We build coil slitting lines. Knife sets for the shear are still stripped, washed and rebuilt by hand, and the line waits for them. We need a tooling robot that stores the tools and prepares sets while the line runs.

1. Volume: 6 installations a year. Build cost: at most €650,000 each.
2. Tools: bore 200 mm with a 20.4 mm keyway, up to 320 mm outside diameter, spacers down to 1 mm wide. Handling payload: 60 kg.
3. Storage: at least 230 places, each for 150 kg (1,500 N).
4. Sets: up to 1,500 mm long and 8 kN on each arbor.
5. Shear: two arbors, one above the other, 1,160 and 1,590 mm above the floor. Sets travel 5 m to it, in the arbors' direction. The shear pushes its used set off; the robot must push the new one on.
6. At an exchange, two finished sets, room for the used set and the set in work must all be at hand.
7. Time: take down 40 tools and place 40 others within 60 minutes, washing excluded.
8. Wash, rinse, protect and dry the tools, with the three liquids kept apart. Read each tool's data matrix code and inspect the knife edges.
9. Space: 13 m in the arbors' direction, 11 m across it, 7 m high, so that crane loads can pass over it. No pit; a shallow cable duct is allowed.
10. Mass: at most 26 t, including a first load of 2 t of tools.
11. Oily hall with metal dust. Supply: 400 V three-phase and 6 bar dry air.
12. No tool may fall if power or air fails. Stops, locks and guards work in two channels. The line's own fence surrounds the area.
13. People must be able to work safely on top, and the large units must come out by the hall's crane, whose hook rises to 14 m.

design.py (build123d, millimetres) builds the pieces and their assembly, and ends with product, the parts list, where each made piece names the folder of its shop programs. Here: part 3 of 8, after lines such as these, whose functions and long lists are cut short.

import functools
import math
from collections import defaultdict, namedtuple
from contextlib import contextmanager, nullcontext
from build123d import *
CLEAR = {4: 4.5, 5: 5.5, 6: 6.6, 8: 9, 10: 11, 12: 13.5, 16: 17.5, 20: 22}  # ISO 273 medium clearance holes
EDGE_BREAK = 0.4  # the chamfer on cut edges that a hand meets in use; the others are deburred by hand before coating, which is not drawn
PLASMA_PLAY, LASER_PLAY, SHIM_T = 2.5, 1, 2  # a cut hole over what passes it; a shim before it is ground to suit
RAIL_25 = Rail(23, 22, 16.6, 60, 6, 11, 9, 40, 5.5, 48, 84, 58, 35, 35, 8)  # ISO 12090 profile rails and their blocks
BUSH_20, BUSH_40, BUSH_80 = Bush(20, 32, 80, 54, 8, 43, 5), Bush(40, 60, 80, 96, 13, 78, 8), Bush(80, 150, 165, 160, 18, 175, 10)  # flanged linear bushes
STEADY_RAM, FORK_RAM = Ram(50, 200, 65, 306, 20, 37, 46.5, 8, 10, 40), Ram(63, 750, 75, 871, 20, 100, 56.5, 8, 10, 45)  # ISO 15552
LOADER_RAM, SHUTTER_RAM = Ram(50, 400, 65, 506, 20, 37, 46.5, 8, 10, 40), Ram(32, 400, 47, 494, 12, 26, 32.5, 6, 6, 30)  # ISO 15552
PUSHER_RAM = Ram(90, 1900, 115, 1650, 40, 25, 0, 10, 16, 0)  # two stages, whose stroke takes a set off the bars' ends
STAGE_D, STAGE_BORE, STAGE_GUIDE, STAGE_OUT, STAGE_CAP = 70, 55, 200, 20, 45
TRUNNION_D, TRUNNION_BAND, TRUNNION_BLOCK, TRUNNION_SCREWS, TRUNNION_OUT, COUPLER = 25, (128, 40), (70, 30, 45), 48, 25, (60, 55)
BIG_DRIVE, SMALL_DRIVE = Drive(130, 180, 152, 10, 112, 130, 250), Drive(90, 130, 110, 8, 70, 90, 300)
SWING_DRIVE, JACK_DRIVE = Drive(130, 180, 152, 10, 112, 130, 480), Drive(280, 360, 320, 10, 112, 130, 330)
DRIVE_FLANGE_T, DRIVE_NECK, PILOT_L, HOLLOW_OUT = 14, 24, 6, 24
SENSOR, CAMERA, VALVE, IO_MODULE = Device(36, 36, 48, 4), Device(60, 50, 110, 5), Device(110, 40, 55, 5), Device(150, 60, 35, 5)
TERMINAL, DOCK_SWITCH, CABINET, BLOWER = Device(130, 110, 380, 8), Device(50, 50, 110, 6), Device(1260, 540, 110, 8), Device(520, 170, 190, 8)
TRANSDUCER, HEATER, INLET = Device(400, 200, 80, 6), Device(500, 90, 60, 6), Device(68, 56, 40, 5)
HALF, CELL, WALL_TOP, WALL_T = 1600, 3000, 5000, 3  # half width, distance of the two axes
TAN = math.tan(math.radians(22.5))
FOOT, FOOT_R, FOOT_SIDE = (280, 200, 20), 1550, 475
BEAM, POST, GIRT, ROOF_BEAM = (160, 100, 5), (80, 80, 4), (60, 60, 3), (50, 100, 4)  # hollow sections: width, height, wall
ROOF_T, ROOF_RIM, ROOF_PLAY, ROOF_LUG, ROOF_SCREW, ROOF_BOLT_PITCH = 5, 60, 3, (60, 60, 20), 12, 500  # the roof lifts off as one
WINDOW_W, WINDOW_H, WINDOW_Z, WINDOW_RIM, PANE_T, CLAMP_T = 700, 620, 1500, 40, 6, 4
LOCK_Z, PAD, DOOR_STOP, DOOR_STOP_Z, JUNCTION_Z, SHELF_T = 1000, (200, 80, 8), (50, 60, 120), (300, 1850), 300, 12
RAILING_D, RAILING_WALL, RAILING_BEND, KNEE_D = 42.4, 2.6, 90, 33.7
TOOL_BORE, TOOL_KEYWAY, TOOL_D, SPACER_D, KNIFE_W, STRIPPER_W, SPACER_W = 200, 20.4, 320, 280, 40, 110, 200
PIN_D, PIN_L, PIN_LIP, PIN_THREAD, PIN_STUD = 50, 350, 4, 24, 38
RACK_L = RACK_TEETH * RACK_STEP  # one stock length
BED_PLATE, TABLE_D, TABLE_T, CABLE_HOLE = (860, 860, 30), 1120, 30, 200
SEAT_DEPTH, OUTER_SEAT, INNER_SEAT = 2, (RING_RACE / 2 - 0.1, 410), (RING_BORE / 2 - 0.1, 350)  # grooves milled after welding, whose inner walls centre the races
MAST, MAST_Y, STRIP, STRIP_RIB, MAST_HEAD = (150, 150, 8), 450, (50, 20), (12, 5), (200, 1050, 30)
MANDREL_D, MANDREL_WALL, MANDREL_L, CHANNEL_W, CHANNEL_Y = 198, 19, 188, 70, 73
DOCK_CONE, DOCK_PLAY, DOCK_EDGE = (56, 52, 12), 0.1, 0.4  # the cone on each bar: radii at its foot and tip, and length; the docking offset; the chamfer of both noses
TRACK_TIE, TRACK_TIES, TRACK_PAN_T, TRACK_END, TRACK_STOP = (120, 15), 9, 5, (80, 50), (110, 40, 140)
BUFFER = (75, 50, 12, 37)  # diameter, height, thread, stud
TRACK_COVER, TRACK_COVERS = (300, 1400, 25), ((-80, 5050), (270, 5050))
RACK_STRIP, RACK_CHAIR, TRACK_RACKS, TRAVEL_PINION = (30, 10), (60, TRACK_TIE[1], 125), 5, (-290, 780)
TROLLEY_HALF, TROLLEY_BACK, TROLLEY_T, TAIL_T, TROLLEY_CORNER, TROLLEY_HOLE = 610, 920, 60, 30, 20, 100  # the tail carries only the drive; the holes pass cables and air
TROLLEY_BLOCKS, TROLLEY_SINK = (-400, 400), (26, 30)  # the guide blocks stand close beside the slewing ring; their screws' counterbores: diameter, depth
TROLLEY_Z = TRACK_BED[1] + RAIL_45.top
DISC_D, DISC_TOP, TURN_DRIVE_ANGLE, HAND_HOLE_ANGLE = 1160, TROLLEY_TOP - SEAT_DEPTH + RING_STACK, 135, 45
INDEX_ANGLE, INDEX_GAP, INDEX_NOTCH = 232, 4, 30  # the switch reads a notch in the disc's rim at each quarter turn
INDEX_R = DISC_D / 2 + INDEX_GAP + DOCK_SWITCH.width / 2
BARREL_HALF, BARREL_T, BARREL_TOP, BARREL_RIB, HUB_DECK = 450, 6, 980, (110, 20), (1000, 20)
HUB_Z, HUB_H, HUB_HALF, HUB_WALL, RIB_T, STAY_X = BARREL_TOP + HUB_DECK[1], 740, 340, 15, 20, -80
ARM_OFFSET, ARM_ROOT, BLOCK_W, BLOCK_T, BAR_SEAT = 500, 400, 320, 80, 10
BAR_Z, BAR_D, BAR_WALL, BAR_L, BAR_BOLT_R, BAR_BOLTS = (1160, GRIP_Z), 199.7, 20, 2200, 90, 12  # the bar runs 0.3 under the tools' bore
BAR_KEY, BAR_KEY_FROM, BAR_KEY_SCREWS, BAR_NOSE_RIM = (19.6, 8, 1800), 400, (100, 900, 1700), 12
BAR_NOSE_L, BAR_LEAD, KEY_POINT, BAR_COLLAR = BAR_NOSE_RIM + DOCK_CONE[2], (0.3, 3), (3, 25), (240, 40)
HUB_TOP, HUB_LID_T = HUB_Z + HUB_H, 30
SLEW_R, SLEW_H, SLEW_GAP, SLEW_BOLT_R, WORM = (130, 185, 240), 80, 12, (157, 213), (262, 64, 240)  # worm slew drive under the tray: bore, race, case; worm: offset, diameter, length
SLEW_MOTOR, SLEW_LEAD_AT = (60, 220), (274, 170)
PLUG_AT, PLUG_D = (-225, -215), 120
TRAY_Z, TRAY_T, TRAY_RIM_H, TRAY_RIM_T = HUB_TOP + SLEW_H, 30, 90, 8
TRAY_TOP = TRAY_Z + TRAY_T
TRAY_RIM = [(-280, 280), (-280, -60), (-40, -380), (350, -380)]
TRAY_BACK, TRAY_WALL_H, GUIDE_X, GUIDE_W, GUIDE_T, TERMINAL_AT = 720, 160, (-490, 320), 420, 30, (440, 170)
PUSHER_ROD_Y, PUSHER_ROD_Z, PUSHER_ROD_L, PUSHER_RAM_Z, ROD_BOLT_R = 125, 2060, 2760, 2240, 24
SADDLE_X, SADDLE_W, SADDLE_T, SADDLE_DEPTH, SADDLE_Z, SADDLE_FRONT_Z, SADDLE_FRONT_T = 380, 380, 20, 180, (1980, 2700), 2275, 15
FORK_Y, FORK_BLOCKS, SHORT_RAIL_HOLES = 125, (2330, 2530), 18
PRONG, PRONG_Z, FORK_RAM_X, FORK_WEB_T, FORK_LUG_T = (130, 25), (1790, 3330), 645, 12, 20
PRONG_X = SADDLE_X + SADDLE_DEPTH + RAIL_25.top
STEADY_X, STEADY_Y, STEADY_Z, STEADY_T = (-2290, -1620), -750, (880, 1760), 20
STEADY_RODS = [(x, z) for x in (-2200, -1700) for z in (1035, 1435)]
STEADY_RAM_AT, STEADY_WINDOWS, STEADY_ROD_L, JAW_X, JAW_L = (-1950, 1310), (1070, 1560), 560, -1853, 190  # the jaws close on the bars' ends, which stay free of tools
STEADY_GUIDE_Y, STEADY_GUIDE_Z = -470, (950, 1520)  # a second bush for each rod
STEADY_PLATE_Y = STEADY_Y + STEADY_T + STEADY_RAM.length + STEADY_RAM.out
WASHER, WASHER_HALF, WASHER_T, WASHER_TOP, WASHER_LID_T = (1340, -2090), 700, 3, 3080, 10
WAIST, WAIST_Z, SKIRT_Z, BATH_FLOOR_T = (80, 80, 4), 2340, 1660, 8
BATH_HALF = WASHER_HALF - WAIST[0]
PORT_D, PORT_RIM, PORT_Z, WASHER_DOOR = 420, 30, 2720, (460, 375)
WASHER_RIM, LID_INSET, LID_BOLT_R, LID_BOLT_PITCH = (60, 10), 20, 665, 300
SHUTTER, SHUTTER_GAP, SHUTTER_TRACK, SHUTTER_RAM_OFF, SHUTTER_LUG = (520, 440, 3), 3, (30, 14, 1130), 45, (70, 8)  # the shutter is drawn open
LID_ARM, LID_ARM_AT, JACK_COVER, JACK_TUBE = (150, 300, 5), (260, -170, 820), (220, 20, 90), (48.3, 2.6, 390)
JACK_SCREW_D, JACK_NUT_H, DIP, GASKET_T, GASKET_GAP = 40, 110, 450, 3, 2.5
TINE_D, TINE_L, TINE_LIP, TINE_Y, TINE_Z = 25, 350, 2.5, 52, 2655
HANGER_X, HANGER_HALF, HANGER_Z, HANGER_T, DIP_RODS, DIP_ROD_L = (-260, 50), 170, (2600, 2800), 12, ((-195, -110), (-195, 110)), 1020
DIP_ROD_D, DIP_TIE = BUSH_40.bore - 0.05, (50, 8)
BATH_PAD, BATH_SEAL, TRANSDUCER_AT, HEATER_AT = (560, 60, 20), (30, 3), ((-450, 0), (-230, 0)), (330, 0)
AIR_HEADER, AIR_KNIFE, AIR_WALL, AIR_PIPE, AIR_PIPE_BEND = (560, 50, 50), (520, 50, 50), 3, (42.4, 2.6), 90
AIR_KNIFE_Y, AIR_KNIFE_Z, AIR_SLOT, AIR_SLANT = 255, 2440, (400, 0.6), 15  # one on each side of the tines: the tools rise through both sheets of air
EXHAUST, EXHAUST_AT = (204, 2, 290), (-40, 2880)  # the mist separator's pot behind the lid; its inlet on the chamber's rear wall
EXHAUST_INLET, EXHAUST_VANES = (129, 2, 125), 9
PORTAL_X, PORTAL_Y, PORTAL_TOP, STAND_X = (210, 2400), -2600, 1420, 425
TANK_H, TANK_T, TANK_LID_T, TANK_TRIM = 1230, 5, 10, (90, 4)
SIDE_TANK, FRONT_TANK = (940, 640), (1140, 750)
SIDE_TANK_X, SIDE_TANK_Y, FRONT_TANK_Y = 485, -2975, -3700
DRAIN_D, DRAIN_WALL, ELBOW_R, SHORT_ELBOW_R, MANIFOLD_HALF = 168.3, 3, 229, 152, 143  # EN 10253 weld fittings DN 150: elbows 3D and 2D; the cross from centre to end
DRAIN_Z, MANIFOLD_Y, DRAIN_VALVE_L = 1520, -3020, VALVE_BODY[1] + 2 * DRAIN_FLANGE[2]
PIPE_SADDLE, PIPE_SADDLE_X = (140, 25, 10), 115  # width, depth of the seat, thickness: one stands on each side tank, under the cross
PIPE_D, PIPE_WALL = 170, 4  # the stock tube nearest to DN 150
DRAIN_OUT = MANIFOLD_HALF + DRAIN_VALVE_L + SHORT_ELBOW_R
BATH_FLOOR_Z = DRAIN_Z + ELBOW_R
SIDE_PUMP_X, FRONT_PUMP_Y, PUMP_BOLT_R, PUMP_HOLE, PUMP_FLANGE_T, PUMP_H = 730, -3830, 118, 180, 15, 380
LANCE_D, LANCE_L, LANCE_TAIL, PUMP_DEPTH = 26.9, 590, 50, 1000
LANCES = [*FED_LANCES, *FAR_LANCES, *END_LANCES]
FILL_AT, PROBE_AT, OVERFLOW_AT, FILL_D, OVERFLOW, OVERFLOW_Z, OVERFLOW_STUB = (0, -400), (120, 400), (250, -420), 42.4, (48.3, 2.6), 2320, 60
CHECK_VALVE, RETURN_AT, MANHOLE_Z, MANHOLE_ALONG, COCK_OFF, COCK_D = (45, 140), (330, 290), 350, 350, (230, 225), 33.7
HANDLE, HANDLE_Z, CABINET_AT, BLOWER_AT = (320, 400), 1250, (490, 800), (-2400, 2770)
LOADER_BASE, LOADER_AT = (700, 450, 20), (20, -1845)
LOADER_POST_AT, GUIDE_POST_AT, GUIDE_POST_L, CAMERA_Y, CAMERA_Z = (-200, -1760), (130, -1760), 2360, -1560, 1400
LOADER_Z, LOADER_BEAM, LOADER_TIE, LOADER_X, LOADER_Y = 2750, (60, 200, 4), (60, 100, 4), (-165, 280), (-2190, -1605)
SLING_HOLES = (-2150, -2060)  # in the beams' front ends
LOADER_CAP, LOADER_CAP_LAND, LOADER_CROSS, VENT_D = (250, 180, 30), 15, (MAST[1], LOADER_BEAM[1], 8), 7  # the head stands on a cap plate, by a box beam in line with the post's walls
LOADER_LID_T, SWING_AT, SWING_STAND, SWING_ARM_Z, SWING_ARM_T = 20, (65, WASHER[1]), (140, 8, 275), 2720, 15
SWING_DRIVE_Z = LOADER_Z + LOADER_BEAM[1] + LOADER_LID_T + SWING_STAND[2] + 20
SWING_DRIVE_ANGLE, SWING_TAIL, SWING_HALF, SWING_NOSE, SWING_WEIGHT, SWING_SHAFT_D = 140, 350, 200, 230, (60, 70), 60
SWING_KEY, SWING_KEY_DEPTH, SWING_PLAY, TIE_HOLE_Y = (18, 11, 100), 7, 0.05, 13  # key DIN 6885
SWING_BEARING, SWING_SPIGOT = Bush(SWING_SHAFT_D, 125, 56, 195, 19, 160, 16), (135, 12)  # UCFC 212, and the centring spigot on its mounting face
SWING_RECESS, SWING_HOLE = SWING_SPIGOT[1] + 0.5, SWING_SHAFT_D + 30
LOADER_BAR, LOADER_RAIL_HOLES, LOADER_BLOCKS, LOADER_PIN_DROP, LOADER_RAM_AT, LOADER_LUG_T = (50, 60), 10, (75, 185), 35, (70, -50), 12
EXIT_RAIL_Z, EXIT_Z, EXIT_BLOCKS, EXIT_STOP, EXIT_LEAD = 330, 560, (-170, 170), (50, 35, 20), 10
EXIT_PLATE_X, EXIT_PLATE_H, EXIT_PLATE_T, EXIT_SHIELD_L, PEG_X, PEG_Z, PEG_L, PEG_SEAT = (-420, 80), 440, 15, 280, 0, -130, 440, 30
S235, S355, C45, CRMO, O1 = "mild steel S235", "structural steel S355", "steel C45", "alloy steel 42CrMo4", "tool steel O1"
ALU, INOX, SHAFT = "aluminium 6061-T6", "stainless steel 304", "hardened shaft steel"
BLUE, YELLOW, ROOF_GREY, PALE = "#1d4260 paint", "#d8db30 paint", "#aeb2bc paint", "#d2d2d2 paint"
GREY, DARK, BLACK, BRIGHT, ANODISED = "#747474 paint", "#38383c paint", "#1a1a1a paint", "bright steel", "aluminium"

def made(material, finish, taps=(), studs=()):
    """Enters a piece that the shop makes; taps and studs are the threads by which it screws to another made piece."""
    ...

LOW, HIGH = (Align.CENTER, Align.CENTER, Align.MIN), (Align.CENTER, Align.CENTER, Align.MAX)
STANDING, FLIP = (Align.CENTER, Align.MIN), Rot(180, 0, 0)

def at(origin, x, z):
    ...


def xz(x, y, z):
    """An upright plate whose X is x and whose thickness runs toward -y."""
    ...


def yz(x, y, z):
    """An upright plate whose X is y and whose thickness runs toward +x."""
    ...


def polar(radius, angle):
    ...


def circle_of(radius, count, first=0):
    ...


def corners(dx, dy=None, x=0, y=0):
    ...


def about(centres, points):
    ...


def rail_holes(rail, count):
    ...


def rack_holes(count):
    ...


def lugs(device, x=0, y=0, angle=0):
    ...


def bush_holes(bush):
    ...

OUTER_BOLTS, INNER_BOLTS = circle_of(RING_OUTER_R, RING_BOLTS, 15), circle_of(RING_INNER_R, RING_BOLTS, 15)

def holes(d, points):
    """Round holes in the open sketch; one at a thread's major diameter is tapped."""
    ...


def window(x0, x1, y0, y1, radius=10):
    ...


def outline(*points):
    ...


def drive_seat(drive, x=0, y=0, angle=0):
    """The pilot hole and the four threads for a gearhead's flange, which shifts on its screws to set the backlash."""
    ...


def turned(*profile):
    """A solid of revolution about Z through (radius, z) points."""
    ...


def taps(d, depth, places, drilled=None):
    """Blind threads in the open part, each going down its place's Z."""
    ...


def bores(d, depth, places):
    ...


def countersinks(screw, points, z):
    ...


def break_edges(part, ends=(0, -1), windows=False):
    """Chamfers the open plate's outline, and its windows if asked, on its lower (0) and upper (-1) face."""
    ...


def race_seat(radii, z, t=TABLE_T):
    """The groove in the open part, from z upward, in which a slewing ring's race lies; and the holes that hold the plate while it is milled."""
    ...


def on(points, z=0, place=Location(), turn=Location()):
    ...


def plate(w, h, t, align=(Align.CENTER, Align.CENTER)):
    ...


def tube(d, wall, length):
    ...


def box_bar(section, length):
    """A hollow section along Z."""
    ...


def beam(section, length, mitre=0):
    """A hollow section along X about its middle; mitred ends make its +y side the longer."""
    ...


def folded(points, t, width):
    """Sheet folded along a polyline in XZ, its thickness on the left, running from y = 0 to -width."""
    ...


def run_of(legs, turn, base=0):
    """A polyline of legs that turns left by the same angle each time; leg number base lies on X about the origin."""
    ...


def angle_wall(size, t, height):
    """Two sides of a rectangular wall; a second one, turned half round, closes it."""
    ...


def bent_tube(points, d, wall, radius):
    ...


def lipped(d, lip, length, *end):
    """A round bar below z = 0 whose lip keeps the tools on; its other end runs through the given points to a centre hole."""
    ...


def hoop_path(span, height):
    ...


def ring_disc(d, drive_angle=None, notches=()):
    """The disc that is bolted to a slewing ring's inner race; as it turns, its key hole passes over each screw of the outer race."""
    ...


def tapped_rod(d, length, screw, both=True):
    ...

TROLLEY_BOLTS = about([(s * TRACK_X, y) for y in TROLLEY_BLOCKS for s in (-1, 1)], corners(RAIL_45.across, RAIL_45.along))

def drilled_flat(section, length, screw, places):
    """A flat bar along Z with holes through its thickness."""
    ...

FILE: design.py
@made(S235, DARK)
def make_track_stop():
    return drilled_flat(TRACK_STOP[:2], TRACK_STOP[2], BUFFER[2], [TROLLEY_Z + TAIL_T / 2])


@made(S235, BLUE)
def make_track_rack_strip():
    return drilled_flat(RACK_STRIP, TRACK_RACKS * RACK_L, 8, rack_holes(TRACK_RACKS))


@made(S235, ROOF_GREY)
def make_track_cover():
    w, length, h = TRACK_COVER
    return folded([(-w / 2, h), (-w / 2, 0), (w / 2, 0), (w / 2, h)], WALL_T, length)


@made(S355, YELLOW)
def make_trolley_plate():
    with BuildPart() as trolley:
        with BuildSketch() as sketch:
            Rectangle(2 * TROLLEY_HALF, 2 * TROLLEY_HALF)
            fillet(sketch.vertices().group_by(Axis.Y)[0], TROLLEY_CORNER)
            holes(TROLLEY_HOLE, [(0, 0)])
            holes(CLEAR[12], TROLLEY_BOLTS)
        extrude(amount=TROLLEY_T)
        break_edges(trolley)
        race_seat(OUTER_SEAT, TROLLEY_T - SEAT_DEPTH, TROLLEY_T)
        bores(*TROLLEY_SINK, on(TROLLEY_BOLTS, TROLLEY_T))
        mouths = trolley.edges().filter_by(GeomType.CIRCLE).filter_by(lambda edge: math.isclose(2 * edge.radius, TROLLEY_SINK[0])).group_by(Axis.Z)[-1]
        chamfer(mouths, EDGE_BREAK)
        taps(16, 30, on(OUTER_BOLTS, TROLLEY_T - SEAT_DEPTH))
        taps(DOCK_SWITCH.screw, 15, on(lugs(DOCK_SWITCH, *polar(INDEX_R, INDEX_ANGLE), INDEX_ANGLE - 90), TROLLEY_T))
    return trolley.part


@made(S355, YELLOW)
def make_trolley_tail():  # butt-welded to the plate, which alone fills the router's table
    with BuildPart() as tail:
        with BuildSketch() as sketch:
            with Locations((0, TROLLEY_HALF)):
                Rectangle(2 * TROLLEY_HALF, TROLLEY_BACK - TROLLEY_HALF, align=STANDING)
            fillet(sketch.vertices().group_by(Axis.Y)[-1], TROLLEY_CORNER)
            holes(TROLLEY_HOLE, [(200, TRAVEL_PINION[1])])
            drive_seat(BIG_DRIVE, *TRAVEL_PINION)
        extrude(amount=TAIL_T)
        break_edges(tail)
    return tail.part


# ================================================================ turnstile: barrel, hub and bars
@made(S355, YELLOW)
def make_turnstile_disc():
    return ring_disc(DISC_D, TURN_DRIVE_ANGLE, circle_of(DISC_D / 2, 4, INDEX_ANGLE))


def barrel_shell(notched):
    side = 2 * BARREL_HALF * TAN
    with BuildPart() as shell:
        add(folded(run_of([side / 2, side, side / 2], 45, 1), BARREL_T, BARREL_TOP - DISC_TOP))
        if notched:  # for the gear motor, and for a hand with a key
            with BuildSketch():
                RectangleRounded(250, 2 * 420, 30)
            extrude(amount=BARREL_T, mode=Mode.SUBTRACT)
    return shell.part


@made(S235, YELLOW)
def make_barrel_shell():
    return barrel_shell(False)


@made(S235, YELLOW)
def make_notched_barrel_shell():
    return barrel_shell(True)


@made(S235, YELLOW)
def make_barrel_rib():
    height = BARREL_TOP - DISC_TOP
    with BuildPart() as rib:
        with BuildSketch():
            outline((0, 0), (BARREL_RIB[0], 0), (BARREL_RIB[0], 60), (45, height), (0, height))
        extrude(amount=BARREL_RIB[1])
    return rib.part


@made(S355, YELLOW)
def make_hub_deck():
    return tube(HUB_DECK[0], (HUB_DECK[0] - CABLE_HOLE) / 2, HUB_DECK[1])


BAR_SEATS = [(0, z - HUB_Z) for z in BAR_Z]
BAR_HOLES = circle_of(BAR_BOLT_R, BAR_BOLTS, 180 / BAR_BOLTS)  # class 10.9, at 110 N m
SLEW_RING_BOLTS, SLEW_CASE_BOLTS = [circle_of(r, 12, 15) for r in SLEW_BOLT_R]
BLOCK_BACK = BLOCK_T - ARM_ROOT
STAY_H = (HUB_H - 3 * RIB_T) / 2


@made(S355, YELLOW)
def make_arm_block():
    with BuildPart() as block:
        with BuildSketch():
            Rectangle(BLOCK_W, HUB_H, align=STANDING)
            holes(CLEAR[12], about(BAR_SEATS, BAR_HOLES))
        extrude(amount=BLOCK_T)
        bores(TOOL_BORE, BAR_SEAT, on(BAR_SEATS, BLOCK_T))
    return block.part


@made(S355, YELLOW)
def make_hub_wall():
    return plate(HUB_HALF - BLOCK_BACK, HUB_H, HUB_WALL, (Align.MIN, Align.MIN))


@made(S355, YELLOW)
def make_hub_rib():
    inner = -HUB_HALF - HUB_WALL
    with BuildPart() as rib:
        with BuildSketch():
            outline((BLOCK_BACK, inner), (BLOCK_BACK, -ARM_OFFSET - BLOCK_W / 2), (290, -520), (HUB_HALF, -ARM_ROOT), (HUB_HALF, inner))
        extrude(amount=RIB_T)
    return rib.part


@made(S355, YELLOW)
def make_hub_stay():
    return plate(230, STAY_H, HUB_WALL, (Align.MAX, Align.MIN))


@made(S355, YELLOW)
def make_hub_lid():
    with BuildPart() as lid:
        with BuildSketch():
            Rectangle(2 * HUB_HALF, 2 * HUB_HALF)
            holes(CABLE_HOLE, [(0, 0)])
            holes(16, SLEW_RING_BOLTS)
            holes(60, [PLUG_AT])
            holes(6, about([PLUG_AT], circle_of(46, 2)))
        extrude(amount=HUB_LID_T)
    return lid.part


@made(S235, "zinc steel")
def make_hub_plug():
    with BuildPart() as plug:
        with BuildSketch():
            Circle(PLUG_D / 2)
            holes(CLEAR[6], circle_of(46, 2))
        extrude(amount=WALL_T)
    return plug.part

@made(CRMO, "chrome")
def make_tool_bar():
    r, bore = BAR_D / 2, TOOL_BORE / 2 - BAR_WALL
    with BuildPart() as bar:
        add(turned((bore, 0), (r, 0), (r, BAR_L - BAR_LEAD[1]), (r - BAR_LEAD[0], BAR_L), (bore, BAR_L)))
        taps(12, 26, on(BAR_HOLES, turn=FLIP))
        taps(6, 15, on(circle_of(BAR_BOLT_R, 2), BAR_L))
        taps(6, 11, [at((0, BAR_D / 2, BAR_KEY_FROM + z), (1, 0, 0), (0, 1, 0)) for z in BAR_KEY_SCREWS])
    return bar.part


@made(C45, BRIGHT)
def make_bar_collar():
    """It keeps the tools off the arm block."""
    r, bore, length = BAR_COLLAR[0] / 2, TOOL_BORE / 2, BAR_COLLAR[1]
    with BuildPart() as collar:
        add(turned((bore, 0), (r - 1, 0), (r, 1), (r, length - 4), (r - 4, length), (bore + 1, length), (bore, length - 1)))
        bores(10, r - bore + 1, [yz(r, 0, length / 2)])
    return collar.part


@made(C45, "grey steel")
def make_bar_key():
    """Its point finds the tools' keyways. It is screwed onto the bar, as a keyway would be too long for the mill."""
    w, end = BAR_KEY[0] / 2, BAR_KEY[2] / 2
    with BuildPart() as key:
        with BuildSketch():
            outline((-w, end), (-w, KEY_POINT[1] - end), (-KEY_POINT[0] / 2, -end), (KEY_POINT[0] / 2, -end), (w, KEY_POINT[1] - end), (w, end))
        extrude(amount=BAR_KEY[1])
        break_edges(key)
        countersinks(6, [(0, BAR_KEY[2] / 2 - z) for z in BAR_KEY_SCREWS], BAR_KEY[1])
    return key.part


@made(C45, "chrome")
def make_bar_nose():
    """A spigot centres it in the bar, and its cone centres the gripper; its rim rises from the gripper's diameter to the bar's."""
    r, tip, spigot, rim = BAR_D / 2, MANDREL_D / 2, TOOL_BORE / 2 - BAR_WALL - 0.3, BAR_NOSE_RIM
    with BuildPart() as nose:
        add(turned((0, -10), (spigot - 1, -10), (spigot, -9), (spigot, 0), (r - BAR_LEAD[0], 0), (r, BAR_LEAD[1]), (r, BAR_LEAD[1] + 2), (tip, rim - DOCK_EDGE), (tip - DOCK_EDGE, rim),
                   (DOCK_CONE[0], rim), (DOCK_CONE[1], BAR_NOSE_L), (0, BAR_NOSE_L)))
        countersinks(6, circle_of(BAR_BOLT_R, 2), rim)
    return nose.part


# ================================================================ turnstile: set pusher; y counts from the docked arm
PUSHER_RODS = [(-PUSHER_ROD_Y, PUSHER_ROD_Z), (PUSHER_ROD_Y, PUSHER_ROD_Z)]
ROD_BOLTS, TRUNNION_Y = circle_of(ROD_BOLT_R, 4, 45), (TRUNNION_BAND[0] + TRUNNION_BLOCK[1]) / 2
TRUNNION_HOLES, PUSHER_FACE_X = [(s * TRUNNION_SCREWS / 2, 0) for s in (-1, 1)], SADDLE_X - COUPLER[1] - PUSHER_RAM.out
FORK_BLOCK_HOLES = about([(s * FORK_Y, z) for z in FORK_BLOCKS for s in (-1, 1)], corners(RAIL_25.along))
FORK_LUG_TOP = SADDLE_Z[1] + SADDLE_T - FORK_RAM.out
FORK_GAP = 2 * FORK_Y - PRONG[1]


@made(S355, YELLOW)
def make_tray_floor():
    front, back, side = GUIDE_X[1] + GUIDE_T + 15, GUIDE_X[0] - 15, TRAY_RIM[0][1] - 10
    with BuildPart() as floor:
        with BuildSketch():
            outline((back, side), (-295, side), (-295, -65), (-48, -395), (front, -395), (front, 60), (TERMINAL_AT[0] + 70, 60), (TERMINAL_AT[0] + 70, side), (front, side + 30), (front, TRAY_BACK), (back, TRAY_BACK))
            holes(100, [(0, 0)])
            holes(50, [SLEW_LEAD_AT])
            holes(CLEAR[16], SLEW_CASE_BOLTS)
            holes(TERMINAL.screw, lugs(TERMINAL, *TERMINAL_AT, 90))
        extrude(amount=TRAY_T)
        break_edges(floor)
    return floor.part


@made(S235, YELLOW)
def make_tray_rim():
    return folded([(TRAY_RIM[0][1] - y, x - TRAY_RIM[0][0]) for x, y in TRAY_RIM], TRAY_RIM_T, TRAY_RIM_H)


@made(S235, YELLOW)
def make_tray_wall():
    return plate(GUIDE_X[1] + GUIDE_T - GUIDE_X[0], TRAY_WALL_H, 10, (Align.MIN, Align.MIN))


def guide_plate(front):
    """The actuator's ram passes the front one freely; its case swivels on trunnions in the notch of the rear one."""
    notch = PUSHER_RAM.side / 2 + 5
    top = [(80, PUSHER_RAM_Z + 80)] if front else [(110, PUSHER_RAM_Z + 50), (notch, PUSHER_RAM_Z + 50), (notch, PUSHER_RAM_Z - notch)]
    half = [(GUIDE_W / 2, TRAY_TOP), (GUIDE_W / 2, PUSHER_ROD_Z + 85), *top]
    with BuildPart() as guide:
        with BuildSketch():
            outline(*half, *[(-y, z) for y, z in half[::-1]])
            holes(BUSH_80.bore + 6, PUSHER_RODS)
            holes(BUSH_80.screw, about(PUSHER_RODS, bush_holes(BUSH_80)))
            if front:
                holes(STAGE_D + 25, [(0, PUSHER_RAM_Z)])
            else:
                holes(PUSHER_RAM.screw, corners(2 * TRUNNION_Y, TRUNNION_SCREWS, y=PUSHER_RAM_Z))
        extrude(amount=GUIDE_T)
    return guide.part


@made(S355, YELLOW)
def make_front_guide_plate():
    return guide_plate(True)


@made(S355, YELLOW)
def make_rear_guide_plate():
    return guide_plate(False)


@made(SHAFT, "ground steel")
def make_pusher_rod():
    with BuildPart() as rod:
        Cylinder(BUSH_80.bore / 2, PUSHER_ROD_L, align=LOW)
        taps(16, 34, on(ROD_BOLTS, PUSHER_ROD_L))
    return rod.part


@made(S355, YELLOW)
def make_saddle_back():
    with BuildPart() as back:
        with BuildSketch():
            with Locations((0, SADDLE_Z[0])):
                Rectangle(SADDLE_W, SADDLE_Z[1] - SADDLE_Z[0], align=STANDING)
            window(-160, 160, FORK_BLOCKS[0] - 40, SADDLE_Z[1] - 70)
            holes(CLEAR[16], about(PUSHER_RODS, ROD_BOLTS))
            holes(CLEAR[PUSHER_RAM.rod_screw], [(0, PUSHER_RAM_Z)])
        extrude(amount=SADDLE_T)
    return back.part


@made(S355, YELLOW)
def make_saddle_side():
    depth = SADDLE_DEPTH - SADDLE_T - SADDLE_FRONT_T
    with BuildPart() as side:
        with BuildSketch():
            outline((0, SADDLE_Z[0] + 20), (40, SADDLE_Z[0] + 20), (depth, SADDLE_FRONT_Z), (depth, SADDLE_Z[1]), (0, SADDLE_Z[1]))
        extrude(amount=12)
    return side.part


@made(S355, YELLOW)
def make_saddle_front():
    with BuildPart() as front:
        with BuildSketch():
            with Locations((0, SADDLE_FRONT_Z)):
                Rectangle(SADDLE_W, SADDLE_Z[1] - SADDLE_FRONT_Z, align=STANDING)
            holes(CLEAR[6], FORK_BLOCK_HOLES)
        extrude(amount=SADDLE_FRONT_T)
    return front.part


@made(S355, YELLOW)
def make_saddle_top():
    front, tongue = SADDLE_X + SADDLE_DEPTH, FORK_RAM_X + 50
    with BuildPart() as top:
        with BuildSketch():
            outline((SADDLE_X, -SADDLE_W / 2), (front, -SADDLE_W / 2), (front, -60), (tongue, -60), (tongue, 60), (front, 60), (front, SADDLE_W / 2), (SADDLE_X, SADDLE_W / 2))
            holes(FORK_RAM.boss + PLASMA_PLAY, [(FORK_RAM_X, 0)])
            holes(CLEAR[FORK_RAM.screw], corners(FORK_RAM.holes, x=FORK_RAM_X))
        extrude(amount=SADDLE_T)
    return top.part


@made(S355, YELLOW)
def make_prong():
    length = PRONG_Z[1] - PRONG_Z[0]
    with BuildPart() as prong:
        add(plate(*PRONG, length))
        taps(RAIL_25.screw, 15, [at((-PRONG[0] / 2, 0, length - z), (0, 1, 0), (-1, 0, 0)) for z in rail_holes(RAIL_25, SHORT_RAIL_HOLES)])
    return prong.part


@made(S355, YELLOW)
def make_fork_web():
    return plate(FORK_GAP, PRONG_Z[1] - FORK_LUG_TOP + 60, FORK_WEB_T, STANDING)


@made(S355, YELLOW)
def make_fork_lug():
    with BuildPart() as lug:
        with BuildSketch():
            with Locations((PRONG_X + 10, 0)):
                Rectangle(PRONG[0] - FORK_WEB_T - 10, FORK_GAP, align=(Align.MIN, Align.CENTER))
            holes(CLEAR[FORK_RAM.rod_screw], [(FORK_RAM_X, 0)])
        extrude(amount=FORK_LUG_T)
    return lug.part


# ================================================================ bar steady at the hatch: the fork closes a used set up against its jaws, which then withdraw
@made(S355, YELLOW)
def make_steady_frame():
    with BuildPart() as frame:
        with BuildSketch():
            with Locations((sum(STEADY_X) / 2, sum(STEADY_Z) / 2)):
                Rectangle(STEADY_X[1] - STEADY_X[0], STEADY_Z[1] - STEADY_Z[0])
            for z in STEADY_WINDOWS:
                window(-2125, -1830, z - 120, z + 120, 20)
            holes(BUSH_40.bore + 4, STEADY_RODS)
            holes(BUSH_40.screw, about(STEADY_RODS, bush_holes(BUSH_40)))
            holes(STEADY_RAM.boss + PLASMA_PLAY, [STEADY_RAM_AT])
            holes(CLEAR[STEADY_RAM.screw], about([STEADY_RAM_AT], corners(STEADY_RAM.holes)))
        extrude(amount=STEADY_T)
        break_edges(frame, windows=True)
    return frame.part


@made(S355, YELLOW)
def make_steady_guide():
    with BuildPart() as guide:
        with BuildSketch():
            with Locations((sum(STEADY_X) / 2, sum(STEADY_GUIDE_Z) / 2)):
                Rectangle(STEADY_X[1] - STEADY_X[0], STEADY_GUIDE_Z[1] - STEADY_GUIDE_Z[0])
            window(-2130, -1770, STEADY_GUIDE_Z[0] + 60, STEADY_GUIDE_Z[1] - 60, 30)
            holes(BUSH_40.bore + 4, STEADY_RODS)
            holes(BUSH_40.screw, about(STEADY_RODS, bush_holes(BUSH_40)))
        extrude(amount=STEADY_T)
    return guide.part


@made(S355, YELLOW)
def make_steady_gusset():
    with BuildPart() as gusset:
        with BuildSketch():
            outline((STEADY_Y - 30, STEADY_Z[0]), (STEADY_Y + 60, STEADY_Z[0]), (-270, STEADY_Z[0] + 80), (-270, STEADY_Z[0] + 300), (-500, STEADY_Z[1]), (STEADY_Y - 30, STEADY_Z[1]))
        extrude(amount=STEADY_T)
    return gusset.part


@made(S355, YELLOW)
def make_steady_foot():
    return plate(STEADY_GUIDE_Y - STEADY_Y + 40, STEADY_Z[1] - STEADY_Z[0], -HALF - STEADY_X[1], (Align.MIN, Align.MIN))


@made(SHAFT, "ground steel")
def make_steady_rod():
    return tapped_rod(BUSH_40.bore, STEADY_ROD_L, 12, False)


@made(S355, DARK)
def make_steady_plate():
    with BuildPart() as carrier:
        with BuildSketch():
            with Locations((STEADY_RAM_AT[0], 1350)):
                RectangleRounded(580, 780, 20)
            holes(CLEAR[12], STEADY_RODS)
            holes(CLEAR[STEADY_RAM.rod_screw], [STEADY_RAM_AT])
        extrude(amount=STEADY_T)
    return carrier.part


@made(S355, YELLOW)
def make_steady_jaw():
    seat = -STEADY_RAM.stroke - STEADY_PLATE_Y - STEADY_T
    with BuildPart() as jaw:
        with BuildSketch():
            Rectangle(JAW_L, TOOL_BORE + 80, align=(Align.MIN, Align.CENTER))
            with Locations((seat + JAW_L / 2, 0)):
                SlotCenterToCenter(JAW_L, TOOL_BORE + 1, mode=Mode.SUBTRACT)
            with Locations((seat + JAW_L / 2 - 30, 0)):
                Rectangle(JAW_L, TOOL_BORE + 24, mode=Mode.SUBTRACT)  # clears the key
        extrude(amount=STEADY_T)
    return jaw.part


# ================================================================ washer
def half_chamber(half, height):
    """Four facets of an octagon; the second lies on X, and the ends meet the other half in open corner seams."""
    side = 2 * half * TAN
    end = side - WASHER_T * TAN - 0.05
    return folded(run_of([end, side, side, end], 45, 1), WASHER_T, height)


CHAMBER_Z = WAIST_Z + WAIST[1] / 2
CHAMBER_H, HEADER_Z, HEADER_INLET_Y = WASHER_TOP - WASHER_RIM[1] - CHAMBER_Z, BLOWER_AT[1] + SHELF_T + 28, 100
RIM_BOLTS = [(LID_BOLT_R, s * LID_BOLT_PITCH / 2) for s in (-1, 1)]
LID_BOLTS = [polar(math.hypot(x, y), math.degrees(math.atan2(y, x)) + a) for a in range(0, 360, 45) for x, y in RIM_BOLTS]
PORT_BOLTS = circle_of((PORT_D + PORT_RIM) / 2, 8, 22.5)


@made(INOX, BLUE)
def make_port_shell():
    with BuildPart() as shell:
        add(half_chamber(WASHER_HALF, CHAMBER_H))
        bores(PORT_D, WASHER_T, [Pos(0, CHAMBER_Z - PORT_Z, WASHER_T)])
    return shell.part


@made(INOX, BLUE)
def make_loading_shell():
    with BuildPart() as shell:
        add(half_chamber(WASHER_HALF, CHAMBER_H))
        with BuildSketch(Plane(Pos(WASHER_HALF, 0, WASHER_HALF) * Rot(0, -90, 0))):  # the last facet faces the loader
            with Locations((0, -WASHER_DOOR[1] / 2 + 30)):
                RectangleRounded(WASHER_DOOR[0], WASHER_DOOR[1] + 60, 30)
            with Locations((-HEADER_INLET_Y, CHAMBER_Z - HEADER_Z)):  # the air header's hose
                Circle(21)
        extrude(amount=2 * WASHER_T, both=True, mode=Mode.SUBTRACT)
        bores(EXHAUST_INLET[0] - 2 * EXHAUST_INLET[1], WASHER_T, [Pos(-EXHAUST_AT[0], CHAMBER_Z - EXHAUST_AT[1], WASHER_T)])
    return shell.part


AIR_PIPE_RUN = AIR_KNIFE[0] / 2 - AIR_HEADER[2]
AIR_PIPE_PATH = [(0, 0, 0), (AIR_PIPE_RUN, 0, 0), (AIR_PIPE_RUN, 0, AIR_KNIFE_Z + AIR_KNIFE[2] / 2 - HEADER_Z)]


@made(INOX, "stainless steel")
def make_air_pipe():
    """It leads from the header over the loading opening down to an air knife."""
    return bent_tube(AIR_PIPE_PATH, *AIR_PIPE, AIR_PIPE_BEND)


@made(INOX, BLUE)
def make_washer_rim():
    """The lid is screwed to eight of them, and lifts off with the jack and the hanger."""
    inner = WASHER_HALF - WASHER_RIM[0]
    with BuildPart() as rim:
        with BuildSketch():
            outline((inner, -inner * TAN), (WASHER_HALF, -WASHER_HALF * TAN), (WASHER_HALF, WASHER_HALF * TAN), (inner, inner * TAN))
            holes(8, RIM_BOLTS)
        extrude(amount=WASHER_RIM[1])
    return rim.part


@made(INOX, BLUE)
def make_shutter():
    return plate(*SHUTTER, STANDING)


def shutter_lug(reach, *bores_at):
    """It stands out from a wall; the cylinder's axis is at its origin."""
    with BuildPart() as lug:
        with BuildSketch():
            with Locations((reach, 0)):
                Rectangle(reach + SHUTTER_LUG[0] / 2, SHUTTER_LUG[0], align=(Align.MAX, Align.CENTER))
            for d, points in bores_at:
                holes(d, points)
        extrude(amount=SHUTTER_LUG[1])
    return lug.part


@made(INOX, BLUE)
def make_shutter_rod_lug():
    return shutter_lug(SHUTTER_RAM_OFF - SHUTTER_GAP - SHUTTER[2], (CLEAR[SHUTTER_RAM.rod_screw], [(0, 0)]))


@made(INOX, BLUE)
def make_shutter_ram_lug():
    return shutter_lug(SHUTTER_RAM_OFF, (SHUTTER_RAM.boss + LASER_PLAY, [(0, 0)]), (CLEAR[SHUTTER_RAM.screw], corners(SHUTTER_RAM.holes)))


def port_disc(t, hole, opening):
    with BuildPart() as disc:
        with BuildSketch():
            Circle(PORT_D / 2 + PORT_RIM)
            holes(hole, PORT_BOLTS)
            if opening:
                holes(PORT_D, [(0, 0)])
        extrude(amount=t)
    return disc.part


@made(INOX, BLACK)
def make_port_ring():
    return port_disc(PAD[2], 6, True)


@made("rubber EPDM", "black rubber")
def make_port_gasket():
    return port_disc(GASKET_T, 7, True)


@made("acrylic", "#22221c plastic")
def make_port_pane():
    return port_disc(PANE_T, 7, False)


@made(INOX, BLACK)
def make_port_clamp():
    """It presses the pane evenly onto its gasket."""
    return port_disc(CLAMP_T, 7, True)


@made(INOX, PALE)
def make_manhole_cover():
    return port_disc(PANE_T, 7, False)


@made(INOX, BLUE)
def make_bath_shell():
    return half_chamber(BATH_HALF, WAIST_Z - SKIRT_Z + WAIST[1] / 2)


@made(INOX, "stainless steel")
def make_bath_floor():
    with BuildPart() as floor:
        with BuildSketch() as plan:
            RegularPolygon(BATH_HALF - WASHER_T, 8, major_radius=False, rotation=22.5)
            fillet(plan.vertices(), 2 * WASHER_T)
            holes(DRAIN_D - 2 * DRAIN_WALL, [(0, 0)])
            holes(30, [*TRANSDUCER_AT, HEATER_AT])  # leads, under the pads
            holes(LANCE_D + LASER_PLAY, [*LANCES, PROBE_AT])
            holes(FILL_D - 2 * OVERFLOW[1], [FILL_AT])
            holes(OVERFLOW[0] - 2 * OVERFLOW[1], [OVERFLOW_AT])
        extrude(amount=BATH_FLOOR_T)
    return floor.part


@made(INOX, "stainless steel")
def make_overflow_pipe():
    """Its mouth lies 25 over a dipped knife and 60 under the sill."""
    return tube(*OVERFLOW, OVERFLOW_Z - BATH_FLOOR_Z - BATH_FLOOR_T)


@made(INOX, "stainless steel")
def make_overflow_stub():
    return tube(*OVERFLOW, OVERFLOW_STUB)


@made(INOX, "stainless steel")
def make_bath_pad():
    """It is welded tight all round, and its threads are blind, so that none passes a unit's seal."""
    with BuildPart() as pad:
        Box(*BATH_PAD, align=LOW)
        Hole(11)
        taps(TRANSDUCER.screw, 11, on(lugs(TRANSDUCER) + lugs(HEATER), BATH_PAD[2]))
    return pad.part


@made(INOX, BLUE)
def make_waist_beam():
    return beam(WAIST, (2 * WASHER_HALF - WAIST[0]) * TAN, 22.5)


@made(INOX, BLUE)
def make_waist_post():
    return box_bar(GIRT, WAIST_Z - SKIRT_Z - WAIST[1])


def lid_half(rods):
    half = WASHER_HALF - LID_INSET
    side = half * TAN
    with BuildPart() as lid:
        with BuildSketch():
            outline((0, -half), (side, -half), (half, -side), (half, side), (side, half), (0, half))
            holes(JACK_DRIVE.pilot + LASER_PLAY, [(0, 0)])
            holes(JACK_DRIVE.screw, [p for p in corners(JACK_DRIVE.holes) if p[0] > 0])
            holes(CLEAR[8], [p for p in LID_BOLTS if p[0] > 0])
            if rods:
                holes(CLEAR[16], [(-x, y) for x, y in DIP_RODS])
        extrude(amount=WASHER_LID_T)
    return lid.part


@made(INOX, YELLOW)
def make_washer_lid_half():
    return lid_half(False)


@made(INOX, YELLOW)
def make_guide_lid_half():
    return lid_half(True)


@made(INOX, YELLOW)
def make_lid_arm():
    return beam(LID_ARM, LID_ARM_AT[2] - LID_ARM_AT[1])


@made(INOX, YELLOW)
def make_lid_arm_cap():
    return plate(*LID_ARM[:2], WASHER_T)


def box_height(drive):
    return min(drive.box, 150)


def hollow_top(drive):
    """The height of a hollow output shaft's end over its gearhead's seat."""
    return DRIVE_NECK + box_height(drive) + HOLLOW_OUT


JACK_H, JACK_BOLTS = DRIVE_NECK + box_height(JACK_DRIVE), circle_of(JACK_COVER[2], 4, 45)
SWING_TOP = SWING_DRIVE_Z + hollow_top(SWING_DRIVE)


@made(S235, YELLOW)
def make_jack_cover():
    with BuildPart() as cover:
        with BuildSketch():
            Circle(JACK_COVER[0] / 2)
            holes(JACK_SCREW_D + 5, [(0, 0)])
            holes(CLEAR[8], JACK_BOLTS)
        extrude(amount=JACK_COVER[1])
    return cover.part


@made(S235, PALE)
def make_jack_tube():
    """The jack's screw rises into it."""
    return tube(*JACK_TUBE)


@made(S235, PALE)
def make_jack_tube_cap():
    return tube(JACK_TUBE[0] + 12, 0, 10)


@made(INOX, "stainless steel")
def make_dip_rod():
    """It is ground, and its screws are tightened with the hanger run to each end."""
    return tapped_rod(DIP_ROD_D, DIP_ROD_L, 16)


@made(INOX, "stainless steel")
def make_dip_tie():
    with BuildPart() as tie:
        with BuildSketch():
            with Locations((DIP_RODS[0][0], 0)):
                SlotCenterToCenter(math.dist(*DIP_RODS), DIP_TIE[0], rotation=90)
            holes(CLEAR[16], DIP_RODS)
        extrude(amount=DIP_TIE[1])
    return tie.part


@made(INOX, "stainless steel")
def make_hanger_shelf():
    with BuildPart() as shelf:
        with BuildSketch():
            back, front = HANGER_X[0] + HANGER_T, HANGER_X[1]
            outline((back, -HANGER_HALF), (-20, -HANGER_HALF), (front, -60), (front, 60), (-20, HANGER_HALF), (back, HANGER_HALF))
            holes(CLEAR[16], [(0, 0)])
            holes(BUSH_40.bore + 4, DIP_RODS)
            holes(BUSH_40.screw, about(DIP_RODS, bush_holes(BUSH_40)))
        extrude(amount=HANGER_T)
    return shelf.part


@made(INOX, "stainless steel")
def make_hanger_plate():
    return plate(2 * HANGER_HALF, HANGER_Z[1] + HANGER_T - HANGER_Z[0], HANGER_T, STANDING)


@made(INOX, "stainless steel")
def make_tine():
    """Two of them pass through the tools' bores beside the loader's pin, and lift the tools off it."""
    return lipped(TINE_D, TINE_LIP, TINE_L)


@made(S235, "zinc steel")
def make_shaft_cap():
    return tube(80, (80 - CLEAR[12]) / 2, 10)


@made(INOX, BLUE)
def make_washer_leg():
    return box_bar(POST, SKIRT_Z - WAIST[1] / 2 - FOOT[2])


@made(INOX, BLUE)
def make_washer_bracket():
    height = SKIRT_Z - WAIST[1] / 2 - PORTAL_TOP
    with BuildPart() as bracket:
        with BuildSketch():
            outline((-35, 0), (35, 0), (210, height), (-210, height))
            Polygon((0, 45), (110, height - 30), (-110, height - 30), align=None, mode=Mode.SUBTRACT)
        extrude(amount=20)
    return bracket.part


@made(S235, BLUE)
def make_portal_post():
    return box_bar(POST, PORTAL_TOP - POST[1] - FOOT[2])


@made(S235, BLUE)
def make_portal_beam():
    return beam(POST, PORTAL_X[1] - PORTAL_X[0] + POST[0])


@made(S235, BLUE)
def make_portal_foot():
    with BuildPart() as foot:
        with BuildSketch():
            RectangleRounded(POST[0] + 20, 200, 8)
            holes(CLEAR[16], [(0, 72)])
        extrude(amount=FOOT[2])
    return foot.part


@made(S235, PALE)
def make_cabinet_plate():
    with BuildPart() as back:
        with BuildSketch():
            Rectangle(CABINET.width, CABINET.length + 60)
            holes(CABINET.screw, lugs(CABINET, angle=90))
        extrude(amount=PAD[2])
    return back.part


HANDLE_PATH = hoop_path(*HANDLE)


@made(INOX, PALE)
def make_grab_rail():
    return bent_tube(HANDLE_PATH, KNEE_D, RAILING_WALL, RAILING_BEND)


@made(S235, BLUE)
def make_grab_rail_beam():
    return beam(POST, HANDLE[0] + 40)


# ================================================================ tanks
def tank_lid(size, inlet, pump, overflow=()):
    with BuildPart() as lid:
        with BuildSketch():
            RectangleRounded(size[0] + 2 * TANK_TRIM[1] + 8, size[1] + 2 * TANK_TRIM[1] + 8, 6)
            holes(PIPE_D + 6, [inlet])  # the gap vents the tank
            holes(PUMP_HOLE, [pump])
            if overflow:
                holes(OVERFLOW[0] + 8, [overflow])
            holes(10, about([pump], circle_of(PUMP_BOLT_R, 4, 45)))
        extrude(amount=TANK_LID_T)
        break_edges(lid)
    return lid.part


def tank_floor(size):
    return plate(size[0] + 2 * TANK_TRIM[1], size[1] + 2 * TANK_TRIM[1], ROOF_T)


@made(INOX, PALE)
def make_side_tank_floor():
    return tank_floor(SIDE_TANK)


@made(INOX, PALE)
def make_front_tank_floor():
    return tank_floor(FRONT_TANK)


@made(INOX, PALE)
def make_side_tank_wall():
    return angle_wall(SIDE_TANK, TANK_T, TANK_H - ROOF_T)


@made(INOX, PALE)
def make_front_tank_wall():
    return angle_wall(FRONT_TANK, TANK_T, TANK_H - ROOF_T)


MANHOLES = {"Side": Pos(MANHOLE_ALONG, -MANHOLE_Z) * Rot(0, 180, 0), "Front": at((FRONT_TANK[0], -MANHOLE_Z, FRONT_TANK[1] / 2), (0, 0, -1), (1, 0, 0))}  # on the folded walls, looking out


def manhole_wall(size, place):
    with BuildPart() as wall:
        add(angle_wall(size, TANK_T, TANK_H - ROOF_T))
        bores(PORT_D, TANK_T, [place])
        bores(COCK_D - 2 * OVERFLOW[1], TANK_T, [place * Pos(*COCK_OFF)])
    return wall.part


@made(INOX, PALE)
def make_side_manhole_wall():
    return manhole_wall(SIDE_TANK, MANHOLES["Side"])


@made(INOX, PALE)
def make_front_manhole_wall():
    return manhole_wall(FRONT_TANK, MANHOLES["Front"])


@made(INOX, PALE)
def make_tank_corner():
    leg, t = TANK_TRIM
    with BuildPart() as corner:
        with BuildSketch():
            outline((0, 0), (leg, 0), (leg, t), (t, t), (t, leg), (0, leg))
        extrude(amount=TANK_H - ROOF_T)
    return corner.part


def tank_band(length):
    """A flat that stiffens a wall's edge between two corners."""
    return plate(*TANK_TRIM, length - 2 * (TANK_TRIM[0] - TANK_TRIM[1]))


@made(INOX, PALE)
def make_side_tank_long_band():
    return tank_band(SIDE_TANK[0])


@made(INOX, PALE)
def make_side_tank_short_band():
    return tank_band(SIDE_TANK[1])


@made(INOX, PALE)
def make_front_tank_long_band():
    return tank_band(FRONT_TANK[0])


@made(INOX, PALE)
def make_front_tank_short_band():
    return tank_band(FRONT_TANK[1])


@made(INOX, PALE)
def make_side_tank_lid():
    y = MANIFOLD_Y - SIDE_TANK_Y
    return tank_lid(SIDE_TANK, (DRAIN_OUT - SIDE_TANK_X, y), (SIDE_PUMP_X - SIDE_TANK_X, y))


@made(INOX, PALE)
def make_front_tank_lid():
    return tank_lid(FRONT_TANK, (0, MANIFOLD_Y - DRAIN_OUT - FRONT_TANK_Y), (0, FRONT_PUMP_Y - FRONT_TANK_Y), RETURN_AT)


@made(INOX, PALE)
def make_drain_pipe():
    return tube(PIPE_D, PIPE_WALL, WASHER[1] - ELBOW_R - MANIFOLD_Y - MANIFOLD_HALF)


@made(INOX, PALE)
def make_down_pipe():
    return tube(PIPE_D, PIPE_WALL, DRAIN_Z - SHORT_ELBOW_R - TANK_H + 60)


@made(INOX, PALE)
def make_pipe_saddle():
    """Two of them carry the manifold under its centre of mass, so that it doesn't hang on the bath's floor; the pipe's axis is at the origin."""
    width, seat, t = PIPE_SADDLE
    foot, top = TANK_H + TANK_LID_T - DRAIN_Z, seat - DRAIN_D / 2
    with BuildPart() as saddle:
        with BuildSketch():
            outline((-width / 2, foot), (width / 2, foot), (width / 2, top), (-width / 2, top))
            holes(DRAIN_D, [(0, 0)])
        extrude(amount=t)
    return saddle.part


# ================================================================ washer loader and knife inspection
@made(S235, BLUE)
def make_loader_base():
    with BuildPart() as base:
        with BuildSketch():
            RectangleRounded(*LOADER_BASE[:2], 15)
            holes(CLEAR[20], corners(LOADER_BASE[0] - 70, LOADER_BASE[1] - 70))
        extrude(amount=LOADER_BASE[2])
    return base.part

@made(S355, BLUE)
def make_loader_post():
    with BuildPart() as post:
        add(box_bar(MAST, LOADER_Z - LOADER_CAP[2] - LOADER_BASE[2]))
        bores(RAIL_25.screw, MAST[2], [xz(0, -MAST[1] / 2, EXIT_RAIL_Z - LOADER_BASE[2] + z) for z in rail_holes(RAIL_25, SHORT_RAIL_HOLES)])
    return post.part


@made(S235, BLUE)
def make_camera_post():
    return box_bar(POST, GUIDE_POST_L)


@made(S235, BLUE)
def make_camera_arm():
    """The camera hangs under it and looks down on both edges of a knife."""
    x, y = GUIDE_POST_AT[0], GUIDE_POST_AT[1] + POST[1] / 2
    with BuildPart() as arm:
        with BuildSketch():
            outline((x - 30, y), (x + 30, y), (x + 30, y + 80), (PEG_X + 60, CAMERA_Y + 35), (PEG_X - 60, CAMERA_Y + 35), (PEG_X - 60, CAMERA_Y - 35), (x - 30, y + 30))
            holes(CAMERA.screw, lugs(CAMERA, PEG_X, CAMERA_Y))
        extrude(amount=PAD[2])
    return arm.part


LOADER_L, LOADER_GAP = LOADER_Y[1] - LOADER_Y[0], LOADER_X[1] - LOADER_X[0] - LOADER_BEAM[0]


@made(S235, YELLOW)
def make_loader_beam():
    with BuildPart() as side:
        add(beam(LOADER_BEAM, LOADER_L))
        bores(CLEAR[20], LOADER_BEAM[0], [xz(y - sum(LOADER_Y) / 2, -LOADER_BEAM[0] / 2, 0) for y in SLING_HOLES])
    return side.part


@made(S355, YELLOW)
def make_loader_cap():
    """It is welded all round the post's top, and reaches under the cross beam as far as the tools on the pin allow."""
    with BuildPart() as cap:
        with BuildSketch():
            RectangleRounded(*LOADER_CAP[:2], LOADER_CAP_LAND)
        extrude(amount=LOADER_CAP[2])
    return cap.part


@made(S355, YELLOW)
def make_loader_cross_beam():
    """It carries the outer beam, and brings the head's overhang to the post."""
    with BuildPart() as cross:
        add(beam(LOADER_CROSS, LOADER_GAP))
        bores(VENT_D, LOADER_CROSS[2], [Pos(0, 0, -LOADER_CROSS[1] / 2) * FLIP])
    return cross.part


@made(S235, YELLOW)
def make_loader_tie():
    """A key passes through its holes to the swing bearing's front screws."""
    with BuildPart() as tie:
        add(beam(LOADER_TIE, LOADER_GAP))
        bores(CLEAR[16], LOADER_TIE[1], on([(SWING_AT[0] - sum(LOADER_X) / 2 + x, TIE_HOLE_Y) for x, y in bush_holes(SWING_BEARING) if y < 0], LOADER_TIE[1] / 2))
    return tie.part


@made(S235, BLUE)
def make_loader_lid():
    with BuildPart() as lid:
        with BuildSketch():
            with Locations((sum(LOADER_X) / 2, sum(LOADER_Y) / 2)):
                Rectangle(LOADER_X[1] - LOADER_X[0], LOADER_L)
            holes(SWING_HOLE, [SWING_AT])
            holes(SWING_BEARING.screw, about([SWING_AT], bush_holes(SWING_BEARING)))
        extrude(amount=LOADER_LID_T)
        bores(SWING_SPIGOT[0], SWING_RECESS, on([SWING_AT], turn=FLIP))  # centres the UCFC 212
    return lid.part


@made(S235, BLUE)
def make_swing_stand():
    return tube(*SWING_STAND)


@made(S235, BLUE)
def make_swing_seat():
    with BuildPart() as seat:
        with BuildSketch():
            RectangleRounded(SWING_DRIVE.flange + 4, SWING_DRIVE.flange + 4, 12)
            drive_seat(SWING_DRIVE)
        extrude(amount=20)
    return seat.part


SWING_SHAFT_L, SWING_KEY_R = SWING_TOP - SWING_ARM_Z - SWING_ARM_T, SWING_SHAFT_D / 2 - SWING_KEY_DEPTH


@made(S355, YELLOW)
def make_swing_shaft():
    """It is keyed into the gear motor's hollow shaft and hangs there by a cap, which also shuts the keyway's open end."""
    width, height, length = SWING_KEY
    with BuildPart() as shaft:
        Cylinder((SWING_SHAFT_D - SWING_PLAY) / 2, SWING_SHAFT_L, align=LOW)
        taps(12, 26, [Pos(0, 0, SWING_SHAFT_L)])
        with BuildSketch(Plane.YZ.offset(SWING_KEY_R)):
            with Locations((0, SWING_SHAFT_L)):
                SlotOverall(2 * length, width, rotation=90)
        extrude(amount=height, mode=Mode.SUBTRACT)
    return shaft.part


LOADER_BLOCK_HOLES = about([(0, y) for y in LOADER_BLOCKS], corners(RAIL_25.along))
LOADER_BAR_L = LOADER_RAIL_HOLES * RAIL_25.pitch
LOADER_RAM_Y = SWING_NOSE - LOADER_LUG_T - LOADER_RAM.out


@made(S355, YELLOW)
def make_swing_plate():
    notch, nose = SWING_HALF - SWING_WEIGHT[0] - 10, LOADER_RAM_AT[0] + 45
    half = [(nose, SWING_NOSE), (nose, 20), (SWING_HALF, -60), (SWING_HALF, -SWING_TAIL), (notch, -SWING_TAIL), (notch, 90 - SWING_TAIL)]
    with BuildPart() as arm:
        with BuildSketch():
            outline(*half, *[(-x, y) for x, y in half[::-1]])
            holes(CLEAR[6], LOADER_BLOCK_HOLES)
        extrude(amount=SWING_ARM_T)
    return arm.part


@made(S235, YELLOW)
def make_swing_weight():
    """Two of them offset part of the pin's overhang."""
    return plate(*SWING_WEIGHT, SWING_TAIL - 80)


@made(S355, DARK, taps=[PIN_THREAD])
def make_loader_bar():
    """The rail lies on its +Y side, and the pin screws into its end."""
    top = LOADER_BAR[1] / 2
    with BuildPart() as bar:
        add(plate(*LOADER_BAR, LOADER_BAR_L))
        taps(RAIL_25.screw, 14, [at((0, top, z), (1, 0, 0), (0, 1, 0)) for z in rail_holes(RAIL_25, LOADER_RAIL_HOLES)])
        taps(PIN_THREAD, PIN_STUD + 5, [Pos(0, top - LOADER_PIN_DROP, LOADER_BAR_L)])
    return bar.part
